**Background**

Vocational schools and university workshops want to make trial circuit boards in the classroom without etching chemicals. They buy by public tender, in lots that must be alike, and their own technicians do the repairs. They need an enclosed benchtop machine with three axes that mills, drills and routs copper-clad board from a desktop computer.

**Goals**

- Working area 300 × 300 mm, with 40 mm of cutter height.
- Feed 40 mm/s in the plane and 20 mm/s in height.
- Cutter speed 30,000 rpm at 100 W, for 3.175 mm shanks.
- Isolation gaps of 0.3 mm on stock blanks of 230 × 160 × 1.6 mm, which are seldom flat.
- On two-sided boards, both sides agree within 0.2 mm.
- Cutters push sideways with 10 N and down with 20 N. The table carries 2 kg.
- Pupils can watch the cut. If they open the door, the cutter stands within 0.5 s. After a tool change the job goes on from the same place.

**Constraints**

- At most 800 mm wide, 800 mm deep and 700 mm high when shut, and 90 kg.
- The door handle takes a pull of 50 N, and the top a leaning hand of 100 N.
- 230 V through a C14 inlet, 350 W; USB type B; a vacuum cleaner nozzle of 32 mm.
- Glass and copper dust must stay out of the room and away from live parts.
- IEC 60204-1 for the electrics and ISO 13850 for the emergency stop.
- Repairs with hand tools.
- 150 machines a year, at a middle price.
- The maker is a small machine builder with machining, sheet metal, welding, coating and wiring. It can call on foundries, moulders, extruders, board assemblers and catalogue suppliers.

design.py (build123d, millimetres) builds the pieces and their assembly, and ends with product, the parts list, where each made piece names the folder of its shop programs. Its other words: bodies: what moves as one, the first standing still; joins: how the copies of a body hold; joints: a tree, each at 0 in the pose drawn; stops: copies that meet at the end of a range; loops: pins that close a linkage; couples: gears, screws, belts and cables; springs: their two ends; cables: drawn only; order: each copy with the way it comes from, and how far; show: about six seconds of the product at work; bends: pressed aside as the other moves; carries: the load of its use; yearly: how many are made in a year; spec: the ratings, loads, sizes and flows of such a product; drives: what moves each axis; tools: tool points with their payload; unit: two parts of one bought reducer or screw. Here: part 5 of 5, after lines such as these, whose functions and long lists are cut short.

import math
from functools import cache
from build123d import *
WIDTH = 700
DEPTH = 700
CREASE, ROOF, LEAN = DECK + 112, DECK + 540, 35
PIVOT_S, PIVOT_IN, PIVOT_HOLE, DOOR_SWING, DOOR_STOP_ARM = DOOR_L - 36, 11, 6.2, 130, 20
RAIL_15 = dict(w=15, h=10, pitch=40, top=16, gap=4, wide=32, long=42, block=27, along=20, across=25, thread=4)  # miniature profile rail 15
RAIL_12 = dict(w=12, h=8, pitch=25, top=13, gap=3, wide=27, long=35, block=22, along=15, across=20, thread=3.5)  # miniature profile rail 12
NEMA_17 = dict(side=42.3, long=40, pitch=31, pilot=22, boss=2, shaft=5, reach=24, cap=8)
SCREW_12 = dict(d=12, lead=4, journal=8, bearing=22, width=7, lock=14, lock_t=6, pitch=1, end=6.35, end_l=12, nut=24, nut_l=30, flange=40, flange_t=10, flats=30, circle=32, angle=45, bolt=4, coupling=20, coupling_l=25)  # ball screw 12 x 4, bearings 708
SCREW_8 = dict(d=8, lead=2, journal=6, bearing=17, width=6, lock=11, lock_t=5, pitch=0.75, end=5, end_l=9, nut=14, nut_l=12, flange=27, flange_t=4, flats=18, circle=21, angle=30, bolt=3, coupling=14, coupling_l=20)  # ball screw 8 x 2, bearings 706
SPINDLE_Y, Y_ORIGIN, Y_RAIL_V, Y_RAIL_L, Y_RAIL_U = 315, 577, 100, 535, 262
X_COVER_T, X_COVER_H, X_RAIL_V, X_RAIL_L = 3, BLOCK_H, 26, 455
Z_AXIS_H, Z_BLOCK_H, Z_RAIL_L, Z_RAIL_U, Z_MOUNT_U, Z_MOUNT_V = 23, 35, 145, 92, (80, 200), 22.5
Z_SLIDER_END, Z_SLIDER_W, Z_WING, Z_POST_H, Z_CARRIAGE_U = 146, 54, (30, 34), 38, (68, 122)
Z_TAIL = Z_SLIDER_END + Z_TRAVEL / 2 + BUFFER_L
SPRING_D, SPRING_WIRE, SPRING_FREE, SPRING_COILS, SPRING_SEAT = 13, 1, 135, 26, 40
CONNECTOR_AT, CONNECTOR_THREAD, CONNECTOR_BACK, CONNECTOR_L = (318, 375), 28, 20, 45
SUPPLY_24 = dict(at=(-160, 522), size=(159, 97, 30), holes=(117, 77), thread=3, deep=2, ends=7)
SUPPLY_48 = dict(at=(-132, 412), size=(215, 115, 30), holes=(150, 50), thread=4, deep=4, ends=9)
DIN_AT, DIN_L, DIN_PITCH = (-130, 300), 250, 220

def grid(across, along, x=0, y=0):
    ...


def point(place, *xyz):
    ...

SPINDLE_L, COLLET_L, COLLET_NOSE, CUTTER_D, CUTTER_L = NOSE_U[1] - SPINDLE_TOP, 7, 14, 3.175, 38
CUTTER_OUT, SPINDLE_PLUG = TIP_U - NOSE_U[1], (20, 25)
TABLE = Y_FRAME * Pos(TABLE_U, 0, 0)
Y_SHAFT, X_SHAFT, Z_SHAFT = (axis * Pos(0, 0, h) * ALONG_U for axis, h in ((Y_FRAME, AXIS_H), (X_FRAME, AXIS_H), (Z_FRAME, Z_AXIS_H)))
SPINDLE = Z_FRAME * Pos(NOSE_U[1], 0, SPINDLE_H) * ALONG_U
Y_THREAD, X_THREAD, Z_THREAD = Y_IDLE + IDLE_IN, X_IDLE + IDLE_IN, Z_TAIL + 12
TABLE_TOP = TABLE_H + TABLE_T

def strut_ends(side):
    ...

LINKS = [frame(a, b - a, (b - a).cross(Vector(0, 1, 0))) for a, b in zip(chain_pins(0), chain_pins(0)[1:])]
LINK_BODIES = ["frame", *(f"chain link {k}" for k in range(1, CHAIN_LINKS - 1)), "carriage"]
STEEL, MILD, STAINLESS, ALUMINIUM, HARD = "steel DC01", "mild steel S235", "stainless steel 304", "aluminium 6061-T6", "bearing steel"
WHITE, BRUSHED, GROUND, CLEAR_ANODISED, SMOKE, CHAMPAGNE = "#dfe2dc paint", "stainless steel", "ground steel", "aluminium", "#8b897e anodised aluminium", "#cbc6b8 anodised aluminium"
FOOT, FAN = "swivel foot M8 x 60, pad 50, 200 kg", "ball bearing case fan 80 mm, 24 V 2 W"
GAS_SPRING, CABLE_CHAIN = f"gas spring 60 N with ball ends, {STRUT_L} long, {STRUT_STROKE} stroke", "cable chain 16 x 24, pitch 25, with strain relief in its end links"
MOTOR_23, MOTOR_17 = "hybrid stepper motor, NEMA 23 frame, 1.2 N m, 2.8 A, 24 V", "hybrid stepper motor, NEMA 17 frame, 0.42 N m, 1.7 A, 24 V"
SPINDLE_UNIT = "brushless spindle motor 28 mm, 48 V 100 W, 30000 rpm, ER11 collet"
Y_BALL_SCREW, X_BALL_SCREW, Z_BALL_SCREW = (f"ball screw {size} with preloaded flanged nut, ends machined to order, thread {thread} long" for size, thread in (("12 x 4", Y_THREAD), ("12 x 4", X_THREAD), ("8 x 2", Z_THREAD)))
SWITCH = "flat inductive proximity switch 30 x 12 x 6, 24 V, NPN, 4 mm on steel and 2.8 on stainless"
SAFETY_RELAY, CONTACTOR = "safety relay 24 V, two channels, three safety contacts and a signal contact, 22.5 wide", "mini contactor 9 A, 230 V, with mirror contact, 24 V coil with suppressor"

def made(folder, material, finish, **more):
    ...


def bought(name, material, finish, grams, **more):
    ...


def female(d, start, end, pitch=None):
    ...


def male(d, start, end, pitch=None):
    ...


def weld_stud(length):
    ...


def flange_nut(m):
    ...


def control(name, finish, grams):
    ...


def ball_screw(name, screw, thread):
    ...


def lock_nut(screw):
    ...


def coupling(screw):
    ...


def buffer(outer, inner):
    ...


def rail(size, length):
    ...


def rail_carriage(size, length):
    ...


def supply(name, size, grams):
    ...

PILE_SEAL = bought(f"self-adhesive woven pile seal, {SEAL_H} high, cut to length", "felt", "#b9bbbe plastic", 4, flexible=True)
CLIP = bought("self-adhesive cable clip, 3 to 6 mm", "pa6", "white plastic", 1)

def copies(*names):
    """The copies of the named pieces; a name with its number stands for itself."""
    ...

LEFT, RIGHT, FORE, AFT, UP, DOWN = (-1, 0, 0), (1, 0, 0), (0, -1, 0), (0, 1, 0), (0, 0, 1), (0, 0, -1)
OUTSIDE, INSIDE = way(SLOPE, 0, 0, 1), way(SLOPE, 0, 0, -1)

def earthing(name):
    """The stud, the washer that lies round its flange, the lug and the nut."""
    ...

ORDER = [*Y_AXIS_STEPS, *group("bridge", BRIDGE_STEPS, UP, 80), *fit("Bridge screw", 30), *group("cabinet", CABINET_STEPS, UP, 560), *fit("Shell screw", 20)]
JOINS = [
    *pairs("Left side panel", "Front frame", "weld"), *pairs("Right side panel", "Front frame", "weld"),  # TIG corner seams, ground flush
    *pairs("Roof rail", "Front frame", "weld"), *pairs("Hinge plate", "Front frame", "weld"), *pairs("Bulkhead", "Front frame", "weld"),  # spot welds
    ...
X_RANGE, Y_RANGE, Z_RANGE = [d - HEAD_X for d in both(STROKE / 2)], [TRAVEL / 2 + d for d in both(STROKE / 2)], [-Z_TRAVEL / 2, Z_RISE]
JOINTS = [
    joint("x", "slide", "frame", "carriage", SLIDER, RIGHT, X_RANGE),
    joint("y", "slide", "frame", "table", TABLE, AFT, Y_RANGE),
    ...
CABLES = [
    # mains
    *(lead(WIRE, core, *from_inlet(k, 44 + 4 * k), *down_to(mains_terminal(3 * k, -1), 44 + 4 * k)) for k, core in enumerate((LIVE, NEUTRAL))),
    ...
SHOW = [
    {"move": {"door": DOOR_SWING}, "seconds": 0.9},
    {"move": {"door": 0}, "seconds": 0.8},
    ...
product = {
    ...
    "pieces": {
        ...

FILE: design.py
        "Port grommet": bought("push-in grommet for a 40 hole in 1.5 sheet, bore 32", "rubber", "black rubber", 5, flexible=True),
        "Chain tray": made("chain_tray", STAINLESS, BRUSHED),
        "Tray screw": {"bought": "ISO7380 M4x8", "finish": "stainless steel"},
        "Chain foot": bought(CABLE_CHAIN, "pa6", "#26282b plastic", 5),
        "Chain link": bought(CABLE_CHAIN, "pa6", "#26282b plastic", 5),
        "Chain head": bought(CABLE_CHAIN, "pa6", "#26282b plastic", 5),
        "Chain foot screw": {"bought": "ISO7380 M3x8"},
        "Chain head screw": {"bought": "ISO7380 M3x10"},
        "Chain foot nut": {"bought": "ISO10511 M3"},
        "Chain head nut": {"bought": "ISO10511 M3"},
        "Y ball screw": ball_screw(Y_BALL_SCREW, SCREW_12, Y_THREAD),
        "Y thrust inner ring": bought("angular contact ball bearing 708, 8 x 22 x 7", HARD, GROUND, 4),
        "Y thrust outer ring": bought("angular contact ball bearing 708, 8 x 22 x 7", HARD, GROUND, 8),
        "Y shim": bought("shim ring DIN 988 16 x 22 x 0.3", "spring steel", "bright steel", 0.4),
        "Y lock nut": lock_nut(SCREW_12),
        "Y coupling": coupling(SCREW_12),
        "Y motor": bought(MOTOR_23, "laminated steel", "black paint", 560),
        "Y motor rotor": bought(MOTOR_23, "stainless steel 303", GROUND, 140),
        "Y ball nut": bought(Y_BALL_SCREW, HARD, "grey steel", 137),
        "Y nut screw": {"bought": "ISO4762 M4x16"},
        "Y retainer screw": {"bought": "ISO4762 M3x8"},
        "Y motor screw": {"bought": "ISO4762 M4x12"},
        "Y idle inner ring": {"bought": "BEARING 626"},
        "Y idle outer ring": {"bought": "BEARING 626"},
        "Y circlip": bought("shaft circlip DIN 471 6 x 0.7, groove 5.7 x 0.8", "spring steel", "blackened steel", 0.1, flexible=True),
        "Y buffer": buffer(24, 14),
        "X ball screw": ball_screw(X_BALL_SCREW, SCREW_12, X_THREAD),
        "X thrust inner ring": bought("angular contact ball bearing 708, 8 x 22 x 7", HARD, GROUND, 4),
        "X thrust outer ring": bought("angular contact ball bearing 708, 8 x 22 x 7", HARD, GROUND, 8),
        "X shim": bought("shim ring DIN 988 16 x 22 x 0.3", "spring steel", "bright steel", 0.4),
        "X lock nut": lock_nut(SCREW_12),
        "X coupling": coupling(SCREW_12),
        "X motor": bought(MOTOR_23, "laminated steel", "black paint", 560),
        "X motor rotor": bought(MOTOR_23, "stainless steel 303", GROUND, 140),
        "X ball nut": bought(X_BALL_SCREW, HARD, "grey steel", 137),
        "X nut screw": {"bought": "ISO4762 M4x16"},
        "X retainer screw": {"bought": "ISO4762 M3x8"},
        "X motor screw": {"bought": "ISO4762 M4x12"},
        "X idle inner ring": {"bought": "BEARING 626"},
        "X idle outer ring": {"bought": "BEARING 626"},
        "X circlip": bought("shaft circlip DIN 471 6 x 0.7, groove 5.7 x 0.8", "spring steel", "blackened steel", 0.1, flexible=True),
        "X buffer": buffer(24, 14),
        "Z ball screw": ball_screw(Z_BALL_SCREW, SCREW_8, Z_THREAD),
        "Z thrust inner ring": bought("angular contact ball bearing 706, 6 x 17 x 6", HARD, GROUND, 2),
        "Z thrust outer ring": bought("angular contact ball bearing 706, 6 x 17 x 6", HARD, GROUND, 4),
        "Z shim": bought("shim ring DIN 988 11 x 17 x 0.3", "spring steel", "bright steel", 0.4),
        "Z lock nut": lock_nut(SCREW_8),
        "Z coupling": coupling(SCREW_8),
        "Z motor": bought(MOTOR_17, "laminated steel", "aluminium", 225, threads=[female(3, (x, y, 0), (x, y, -4.5)) for x, y in grid(NEMA_17["pitch"], NEMA_17["pitch"])]),
        "Z motor rotor": bought(MOTOR_17, "stainless steel 303", GROUND, 55),
        "Z ball nut": bought(Z_BALL_SCREW, HARD, "grey steel", 19),
        "Z nut screw": {"bought": "ISO4762 M3x10"},
        "Z retainer screw": {"bought": "ISO4762 M3x8"},
        "Motor plug": bought("keyed motor plug, 4 ways, 5 A", "PA6 V0", "black plastic", 2),
        "Drive block": made("drive_block", ALUMINIUM, CLEAR_ANODISED),
        "Idle block": made("idle_block", ALUMINIUM, CLEAR_ANODISED),
        "Bearing retainer": made("bearing_retainer", STAINLESS, BRUSHED),
        "Nut bracket": made("nut_bracket", ALUMINIUM, CLEAR_ANODISED),
        "Nut shim": made("nut_shim", STAINLESS, BRUSHED),
        "Switch flag": made("switch_flag", STAINLESS, BRUSHED),
        "Flag screw": {"bought": "ISO7380 M3x6"},
        "Y rail": rail(RAIL_15, Y_RAIL_L),
        "Y rail carriage": rail_carriage(RAIL_15, Y_RAIL_L),
        "Y rail screw": {"bought": "ISO4762 M3x10"},
        "Y carriage screw": {"bought": "ISO4762 M3x8"},
        "X rail": rail(RAIL_15, X_RAIL_L),
        "X rail carriage": rail_carriage(RAIL_15, X_RAIL_L),
        "X rail screw": {"bought": "ISO4762 M3x12"},
        "X carriage screw": {"bought": "ISO4762 M3x8"},
        "Z rail": rail(RAIL_12, Z_RAIL_L),
        "Z rail carriage": rail_carriage(RAIL_12, Z_RAIL_L),
        "Z rail screw": {"bought": "ISO4762 M3x8"},
        "Z carriage screw": {"bought": "ISO4762 M3x8"},
        "Y block screw": {"bought": "ISO4762 M5x20"},
        "Saddle": made("saddle", ALUMINIUM, CLEAR_ANODISED),
        "Nut yoke": made("nut_yoke", ALUMINIUM, CLEAR_ANODISED),
        "Yoke screw": {"bought": "ISO4762 M5x12"},
        "Y cover": made("y_cover", STAINLESS, BRUSHED),
        "Y cover screw": {"bought": "ISO7380 M4x8"},
        "Table": made("table", ALUMINIUM, CLEAR_ANODISED),
        "Table screw": {"bought": "ISO10642 M5x20"},
        "Locating pin": {"bought": "ISO2338 3x10"},
        "Backing sheet": made("backing_sheet", "phenolic laminate", "#4a3526 plastic"),
        "Board blank": bought("copper-clad FR4 blank 230 x 160 x 1.6", "FR4", "copper", 120, prop=True),
        "Board clamp": made("board_clamp", "brass C360", "brass"),
        "Board clamp screw": bought("insulating socket screw M5 x 16, glass-filled nylon", "pa6", "white plastic", 0.6, threads=[male(5, (0, 0, 0), (0, 0, -16))]),
        "Probe lug": bought("crimp ring lug M5, 0.5 mm2", "copper", "tin", 1),
        "Y home switch": bought(SWITCH, "PBT-GF30", "#8d8f96 plastic", 8),
        "Y switch screw": {"bought": "ISO4762 M3x10"},
        "X base": made("x_base", ALUMINIUM, CLEAR_ANODISED),
        "X block screw": {"bought": "ISO10642 M5x16"},
        "X mount screw": {"bought": "ISO4762 M5x25"},
        "X dowel": {"bought": "ISO2338 5x20"},
        "X upper cover": made("x_upper_cover", "aluminium 6063-T6", CLEAR_ANODISED),
        "X lower cover": made("x_lower_cover", "aluminium 6063-T6", CLEAR_ANODISED),
        "X cover screw": {"bought": "ISO7380 M3x8", "finish": "stainless steel"},
        "X strip seat": made("x_strip_seat", ALUMINIUM, CLEAR_ANODISED),
        "X strip": made("x_strip", STAINLESS, BRUSHED),
        "X end cap": made("x_end_cap", "aluminium 5052-H32", CLEAR_ANODISED),
        "X cap screw": {"bought": "ISO7380 M4x20", "finish": "stainless steel"},
        "X coupling cover": made("x_coupling_cover", "aluminium 5052-H32", "#44474d paint"),
        "X coupling cover screw": {"bought": "ISO7380 M3x8", "finish": "stainless steel"},
        "X upper seal": PILE_SEAL,
        "X lower seal": PILE_SEAL,
        "X home switch": bought(SWITCH, "PBT-GF30", "#8d8f96 plastic", 8),
        "X switch screw": {"bought": "ISO4762 M3x6"},
        "X slider": made("x_slider", ALUMINIUM, CLEAR_ANODISED),
        "X bracket screw": {"bought": "ISO7380 M4x10"},
        "Carriage plate": made("carriage_plate", ALUMINIUM, CLEAR_ANODISED),
        "Carriage plate screw": {"bought": "ISO4762 M4x10"},
        "Slider cover": made("slider_cover", STAINLESS, "chrome"),
        "Slider cover screw": {"bought": "ISO7380 M3x6", "finish": "stainless steel"},
        "Z channel": made("z_channel", ALUMINIUM, CLEAR_ANODISED),
        "Z mount screw": {"bought": "ISO4762 M4x16"},
        "Z bearing block": made("z_bearing_block", ALUMINIUM, CLEAR_ANODISED),
        "Z bearing retainer": made("z_bearing_retainer", STAINLESS, BRUSHED),
        "Z tail block": made("z_tail_block", ALUMINIUM, CLEAR_ANODISED),
        "Z block screw": {"bought": "ISO10642 M4x12"},
        "Z motor plate": made("z_motor_plate", ALUMINIUM, CLEAR_ANODISED),
        "Z motor screw": {"bought": "ISO4762 M3x12"},
        "Z motor plate screw": {"bought": "ISO4762 M3x20", "finish": "stainless steel"},
        "Z upper buffer": buffer(15, 9),
        "Z lower buffer": buffer(22, 15),
        "Return spring": made("return_spring", "spring steel", "blackened steel"),
        "Z strip": made("z_strip", STAINLESS, BRUSHED),
        "Coupling cover": made("coupling_cover", "aluminium 5052-H32", "#44474d paint"),
        "Coupling cover screw": {"bought": "ISO7380 M3x8", "finish": "stainless steel"},
        "Z strip screw": {"bought": "ISO7380 M3x6"},
        "Z right seal": PILE_SEAL,
        "Z left seal": PILE_SEAL,
        "Z switch": bought(SWITCH, "PBT-GF30", "#8d8f96 plastic", 8),
        "Z switch screw": {"bought": "ISO4762 M3x8"},
        "Chain bracket": made("chain_bracket", STAINLESS, BRUSHED),
        "Chain bracket screw": {"bought": "ISO4762 M4x10"},
        "Z slider": made("z_slider", ALUMINIUM, CLEAR_ANODISED),
        "Spindle clamp": made("spindle_clamp", ALUMINIUM, CLEAR_ANODISED),
        "Clamp screw": {"bought": "ISO4762 M4x16"},
        "Head plate": made("head_plate", ALUMINIUM, CHAMPAGNE),
        "Head screw": {"bought": "ISO4762 M4x35", "finish": "stainless steel"},
        "Head cap": made("head_cap", STAINLESS, BRUSHED),
        "Head cap screw": {"bought": "ISO7380 M3x6", "finish": "stainless steel"},
        "Nose collar": made("nose_collar", ALUMINIUM, CLEAR_ANODISED),
        "Nose block": made("nose_block", ALUMINIUM, CLEAR_ANODISED),
        "Nose screw": {"bought": "ISO7380 M3x25", "finish": "stainless steel"},
        "Chip guard": made("chip_guard", "acetal (POM)", "#6d6f70 plastic"),
        "Guard screw": {"bought": "ISO4762 M3x25", "finish": "stainless steel"},
        "Spindle motor": bought(SPINDLE_UNIT, STAINLESS, BRUSHED, 390),
        "Spindle rotor": bought(SPINDLE_UNIT, HARD, "blackened steel", 150, threads=[male(13, (0, 0, COLLET_L - 1), (0, 0, COLLET_NOSE), 0.75)]),
        "Spindle plug": bought("keyed push-in angled plug, 4 ways, 4 A", "pa6", "black plastic", 6),
        "Collet": bought("ER11 slit clamp collet, 3.175", "spring steel", GROUND, 7),
        "Collet nut": bought("ER11 collet nut M13 x 0.75", "alloy steel 42CrMo4", "blackened steel", 7, threads=[female(13, (0, 0, -7), (0, 0, 2), 0.75)]),
        "Cutter": bought("carbide engraving cutter 30 degrees, 0.2 tip, shank 3.175", "tungsten carbide", GROUND, 4),
        "Bulkhead": made("bulkhead", STEEL, WHITE),
        "Grommet": bought("push-in cable grommet for a 9 hole in 1.5 sheet, bore 5", "rubber", "black rubber", 0.4, flexible=True),
        "Machine socket": bought("keyed panel socket, 35 ways, 5 A, M28 x 1.5", "PA6 V0", "black plastic", 30, threads=[male(CONNECTOR_THREAD, (0, 0, z), (0, 0, z + 10), 1.5) for z in (-11, 5)]),
        "Machine socket nut": bought("fixing ring M28 x 1.5", "pa6", "black plastic", 3, threads=[female(CONNECTOR_THREAD, (0, 0, 0), (0, 0, -5), 1.5)]),
        "Machine plug": bought("keyed cable plug, 35 ways, 5 A, with screw ring and cable clamp", "PA6 V0", "black plastic", 45, threads=[female(CONNECTOR_THREAD, (0, 0, 5), (0, 0, 15), 1.5)]),
        "Plate standoff": {"bought": "STANDOFF M4x10"},
        "Electrical plate": made("electrical_plate", "galvanised steel DX51D", "zinc steel"),
        "Plate clinch nut": {"bought": "CLINCH M4"},
        "Plate screw": {"bought": "ISO7380 M4x8"},
        "Supply carrier": made("supply_carrier", "aluminium 5052-H32", "aluminium"),
        "Carrier screw": {"bought": "ISO7380 M4x8"},
        "Axis supply": supply("enclosed power supply 24 V 150 W, 6.5 A, with terminal cover, 159 x 97 x 30", SUPPLY_24, 480),
        "Axis supply screw": {"bought": "ISO7380 M3x4"},
        "Spindle supply": supply("enclosed power supply 48 V 200 W, 4.4 A, with terminal cover, 215 x 115 x 30", SUPPLY_48, 660),
        "Spindle supply screw": {"bought": "ISO7380 M4x6"},
        "Stepper driver": bought("microstepping driver 20 to 50 V, 4.2 A peak, opto inputs 5 V 5 mA", "aluminium", "black paint", 230),
        "Spindle driver": bought("brushless spindle driver 48 V, 5 A, with brake input and alarm output", "aluminium", "#284a8c paint", 250),
        "Driver screw": {"bought": "ISO7380 M4x8"},
        "Mounting rail": bought(f"top hat rail EN 60715, 35 x 7.5, {DIN_L} long", "zinc steel", "zinc steel", 80),
        "Mounting rail screw": {"bought": "ISO7380 M4x6"},
        "Mains terminals": bought("finger-safe rail terminals, 10 ways with earth, 250 V 24 A", "PA6 V0", "grey plastic", 90),
        "Logic supply": bought("rail power supply 24 V 36 W, 1.5 A, class II", "PA6 V0", "grey plastic", 120),
        "Axis contactor": bought(CONTACTOR, "PA6 V0", "grey plastic", 220),
        "Spindle contactor": bought(CONTACTOR, "PA6 V0", "grey plastic", 220),
        "Stop relay": bought(SAFETY_RELAY, "PA6 V0", "yellow plastic", 190),
        "Door relay": bought(SAFETY_RELAY, "PA6 V0", "yellow plastic", 190),
        "Board standoff": {"bought": "STANDOFF M3x12"},
        "Controller board": made("controller_board", "FR4", "green plastic"),
        "Board screw": {"bought": "ISO7380 M3x6"},
        "Mains inlet": bought("mains inlet module C14 with two-pole switch and 4 A slow fuse, 250 V", "PA6 V0", "black plastic", 30),
        "Inlet screw": {"bought": "ISO10642 M3x10"},
        "Inlet nut": {"bought": "ISO10511 M3"},
        "USB socket": control("USB B panel socket for a 22 mm hole", "black plastic", 15),
        "USB socket nut": bought("fixing ring M22 x 1.5", "pa6", "black plastic", 2, threads=[female(22, (0, 0, 0), (0, 0, -5), 1.5)]),
        "Fan frame": bought(FAN, "PBT-GF30", "black plastic", 44),
        "Fan rotor": bought(FAN, "PBT-GF30", "dark grey plastic", 30),
        "Fan filter": bought("finger guard with filter for an 80 mm fan", "ABS", "black plastic", 15),
        "Fan screw": {"bought": "ISO4762 M4x35"},
        "Fan nut": {"bought": "ISO4032 M4"},
        "Earth stud": weld_stud(8),
        "Earth stud washer": bought("toothed lock washer 6.4 x 11, DIN 6798 A", "spring steel", "zinc steel", 0.4),
        "Earth lug": bought("crimp ring lug M4, 1.5 mm2", "copper", "tin", 1),
        "Earth nut": flange_nut(4),
        "Earth washer": bought("toothed lock washer 4.3 x 8, DIN 6798 A", "spring steel", "zinc steel", 0.2),
        "Earth screw": {"bought": "ISO4762 M4x10"},
        "Cable clip": CLIP,
        "Floor clip": CLIP,
        "Deck clip": CLIP,
    },
    "bodies": {
        "frame": copies("Base plate"),
        "door": copies(
            "Door", "Hinge block", "Hinge bush", "Door stop screw", "Window", "Glazing bar", "Window stud", "Window nut", "Handle", "Handle screw", "Door ball stud",
            *earthing("door")),
        "stop head": copies("Stop head"),
        "start button": copies("Start button"),
        "reset button": copies("Reset button"),
        "selector knob": copies("Selector knob"),
        "carriage": copies(
            "Chain head", "Chain head screw", "Chain head nut", "X ball nut", "X nut screw", "Z thrust outer ring", "Z shim", "Z motor", "Z retainer screw",
            "X rail carriage", "X carriage screw", "Z rail", "Z rail screw", "X slider", "X bracket screw", "Carriage plate", "Carriage plate screw", "Slider cover",
            "Slider cover screw", "Z channel", "Z mount screw", "Z bearing block", "Z bearing retainer", "Z tail block", "Z block screw", "Z motor plate",
            "Z motor screw", "Z motor plate screw", "Z upper buffer", "Z lower buffer", "Return spring", "Z strip", "Coupling cover", "Coupling cover screw",
            "Z strip screw", "Z switch", "Z switch screw", "Chain bracket", "Chain bracket screw", "Nut bracket", "Nut shim", "Switch flag-2", "Flag screw-3", "Flag screw-4",
            "Motor plug-3", "Z right seal", "Z left seal"),
        "y screw": copies("Y ball screw", "Y thrust inner ring", "Y lock nut", "Y coupling", "Y motor rotor", "Y idle inner ring", "Y circlip"),
        "table": copies(
            "Y ball nut", "Y nut screw", "Y rail carriage", "Y carriage screw", "Saddle", "Table", "Table screw", "Nut yoke", "Yoke screw", "Locating pin", "Backing sheet",
            "Board blank", "Board clamp", "Board clamp screw", "Probe lug", "Switch flag-1", "Flag screw-1", "Flag screw-2"),
        "x screw": copies("X ball screw", "X thrust inner ring", "X lock nut", "X coupling", "X motor rotor", "X idle inner ring", "X circlip"),
        "z screw": copies("Z ball screw", "Z thrust inner ring", "Z lock nut", "Z coupling", "Z motor rotor"),
        "head": copies(
            "Z ball nut", "Z nut screw", "Z rail carriage", "Z carriage screw", "Z slider", "Spindle clamp", "Clamp screw", "Head plate", "Head screw", "Head cap",
            "Head cap screw", "Nose collar", "Nose block", "Nose screw", "Chip guard", "Guard screw", "Spindle motor", "Spindle plug"),
        "spindle": copies("Spindle rotor", "Collet", "Collet nut", "Cutter"),
        "fan": copies("Fan rotor"),
        **{f"strut {part} {k}": [f"Gas spring {part}-{k}"] for part in ("tube", "rod") for k in (1, 2)},
        **{body: [link] for body, link in zip(LINK_BODIES[1:], copies("Chain link"))},
    },
    "joins": JOINS,
    "joints": JOINTS,
    "stops": [
        {"joint": "x", "at": X_RANGE[0], "between": ["X slider-1", "X buffer-1"]},
        {"joint": "x", "at": X_RANGE[1], "between": ["X slider-1", "X buffer-2"]},
        {"joint": "y", "at": Y_RANGE[0], "between": ["Y ball nut-1", "Y buffer-2"]},
        {"joint": "y", "at": Y_RANGE[1], "between": ["Y ball nut-1", "Y buffer-1"]},
        {"joint": "z", "at": Z_RANGE[0], "between": ["Z slider-1", "Z lower buffer-1"]},
        {"joint": "z", "at": Z_RANGE[1], "between": ["Z ball nut-1", "Z upper buffer-1"]},
        {"joint": "door", "at": 0, "between": ["Door-1", "Door catch-1"]},
        {"joint": "door", "at": DOOR_SWING, "between": ["Door stop screw-1", "Hinge plate-1"]},
    ],
    "loops": [
        *({"between": [f"strut rod {k}", "frame"], "at": tuple(strut_ends(side)[1]), "axis": RIGHT} for k, side in ((1, -1), (2, 1))),  # both ends are ball joints that swing in one plane
        {"between": LINK_BODIES[-2:], "at": tuple(LINKS[-1].position), "axis": FORE},
    ],
    "couples": [{"follows": f"{axis.lower()} screw", "drive": axis.lower(), "ratio": -360 / screw["lead"], "between": [f"{axis} ball screw-1", f"{axis} ball nut-1"], "unit": True} for axis, screw in zip("XYZ", (SCREW_12, SCREW_12, SCREW_8))],
    # Peak force is holding torque x 2 pi x 0.9 / lead; rated is what is left of it at top speed on 24 V
    "drives": [
        {"joint": "x", "by": ["X motor-1", "X motor rotor-1"], "rated": 700, "peak": 1690, "speed": 40},
        {"joint": "y", "by": ["Y motor-1", "Y motor rotor-1"], "rated": 700, "peak": 1690, "speed": 40},
        {"joint": "z", "by": ["Z motor-1", "Z motor rotor-1"], "rated": 450, "peak": 1180, "speed": 20},
        {"joint": "spindle", "by": ["Spindle motor-1", "Spindle rotor-1"], "rated": 0.032, "peak": 0.06, "speed": 180000},
    ],
    "tools": [
        {"on": "Cutter-1", "at": tuple(point(SPINDLE, 0, 0, CUTTER_OUT)), "payload_kg": 0.01},
        {"on": "Table-1", "at": tuple(point(TABLE, 0, 0, TABLE_TOP)), "payload_kg": 2},
    ],
    "springs": [{"copy": "Return spring-1", "from": ["head", tuple(point(Z_SHAFT, 0, 0, Z_SLIDER_END))], "to": ["carriage", tuple(point(Z_SHAFT, 0, 0, Z_TAIL + SPRING_SEAT))]}],
    "bends": [[f"{axis} {side} seal-1", f"{axis} slider-1"] for axis, sides in (("X", ("upper", "lower")), ("Z", ("right", "left"))) for side in sides],
    "cables": CABLES,
    "order": ORDER,
    "carries": [{"on": ["Backing sheet-1"], "newtons": 20}],
    "show": SHOW,
    "spec": {
        "size": [WIDTH, DEPTH, ROOF],
        "grams": 70000,
        "volts": 230,
        "watts": 350,
        "loads": [{"on": "Cutter-1", "newtons": 10, "way": RIGHT}, {"on": "Handle-1", "newtons": 50, "way": OUTSIDE}],
    },
}
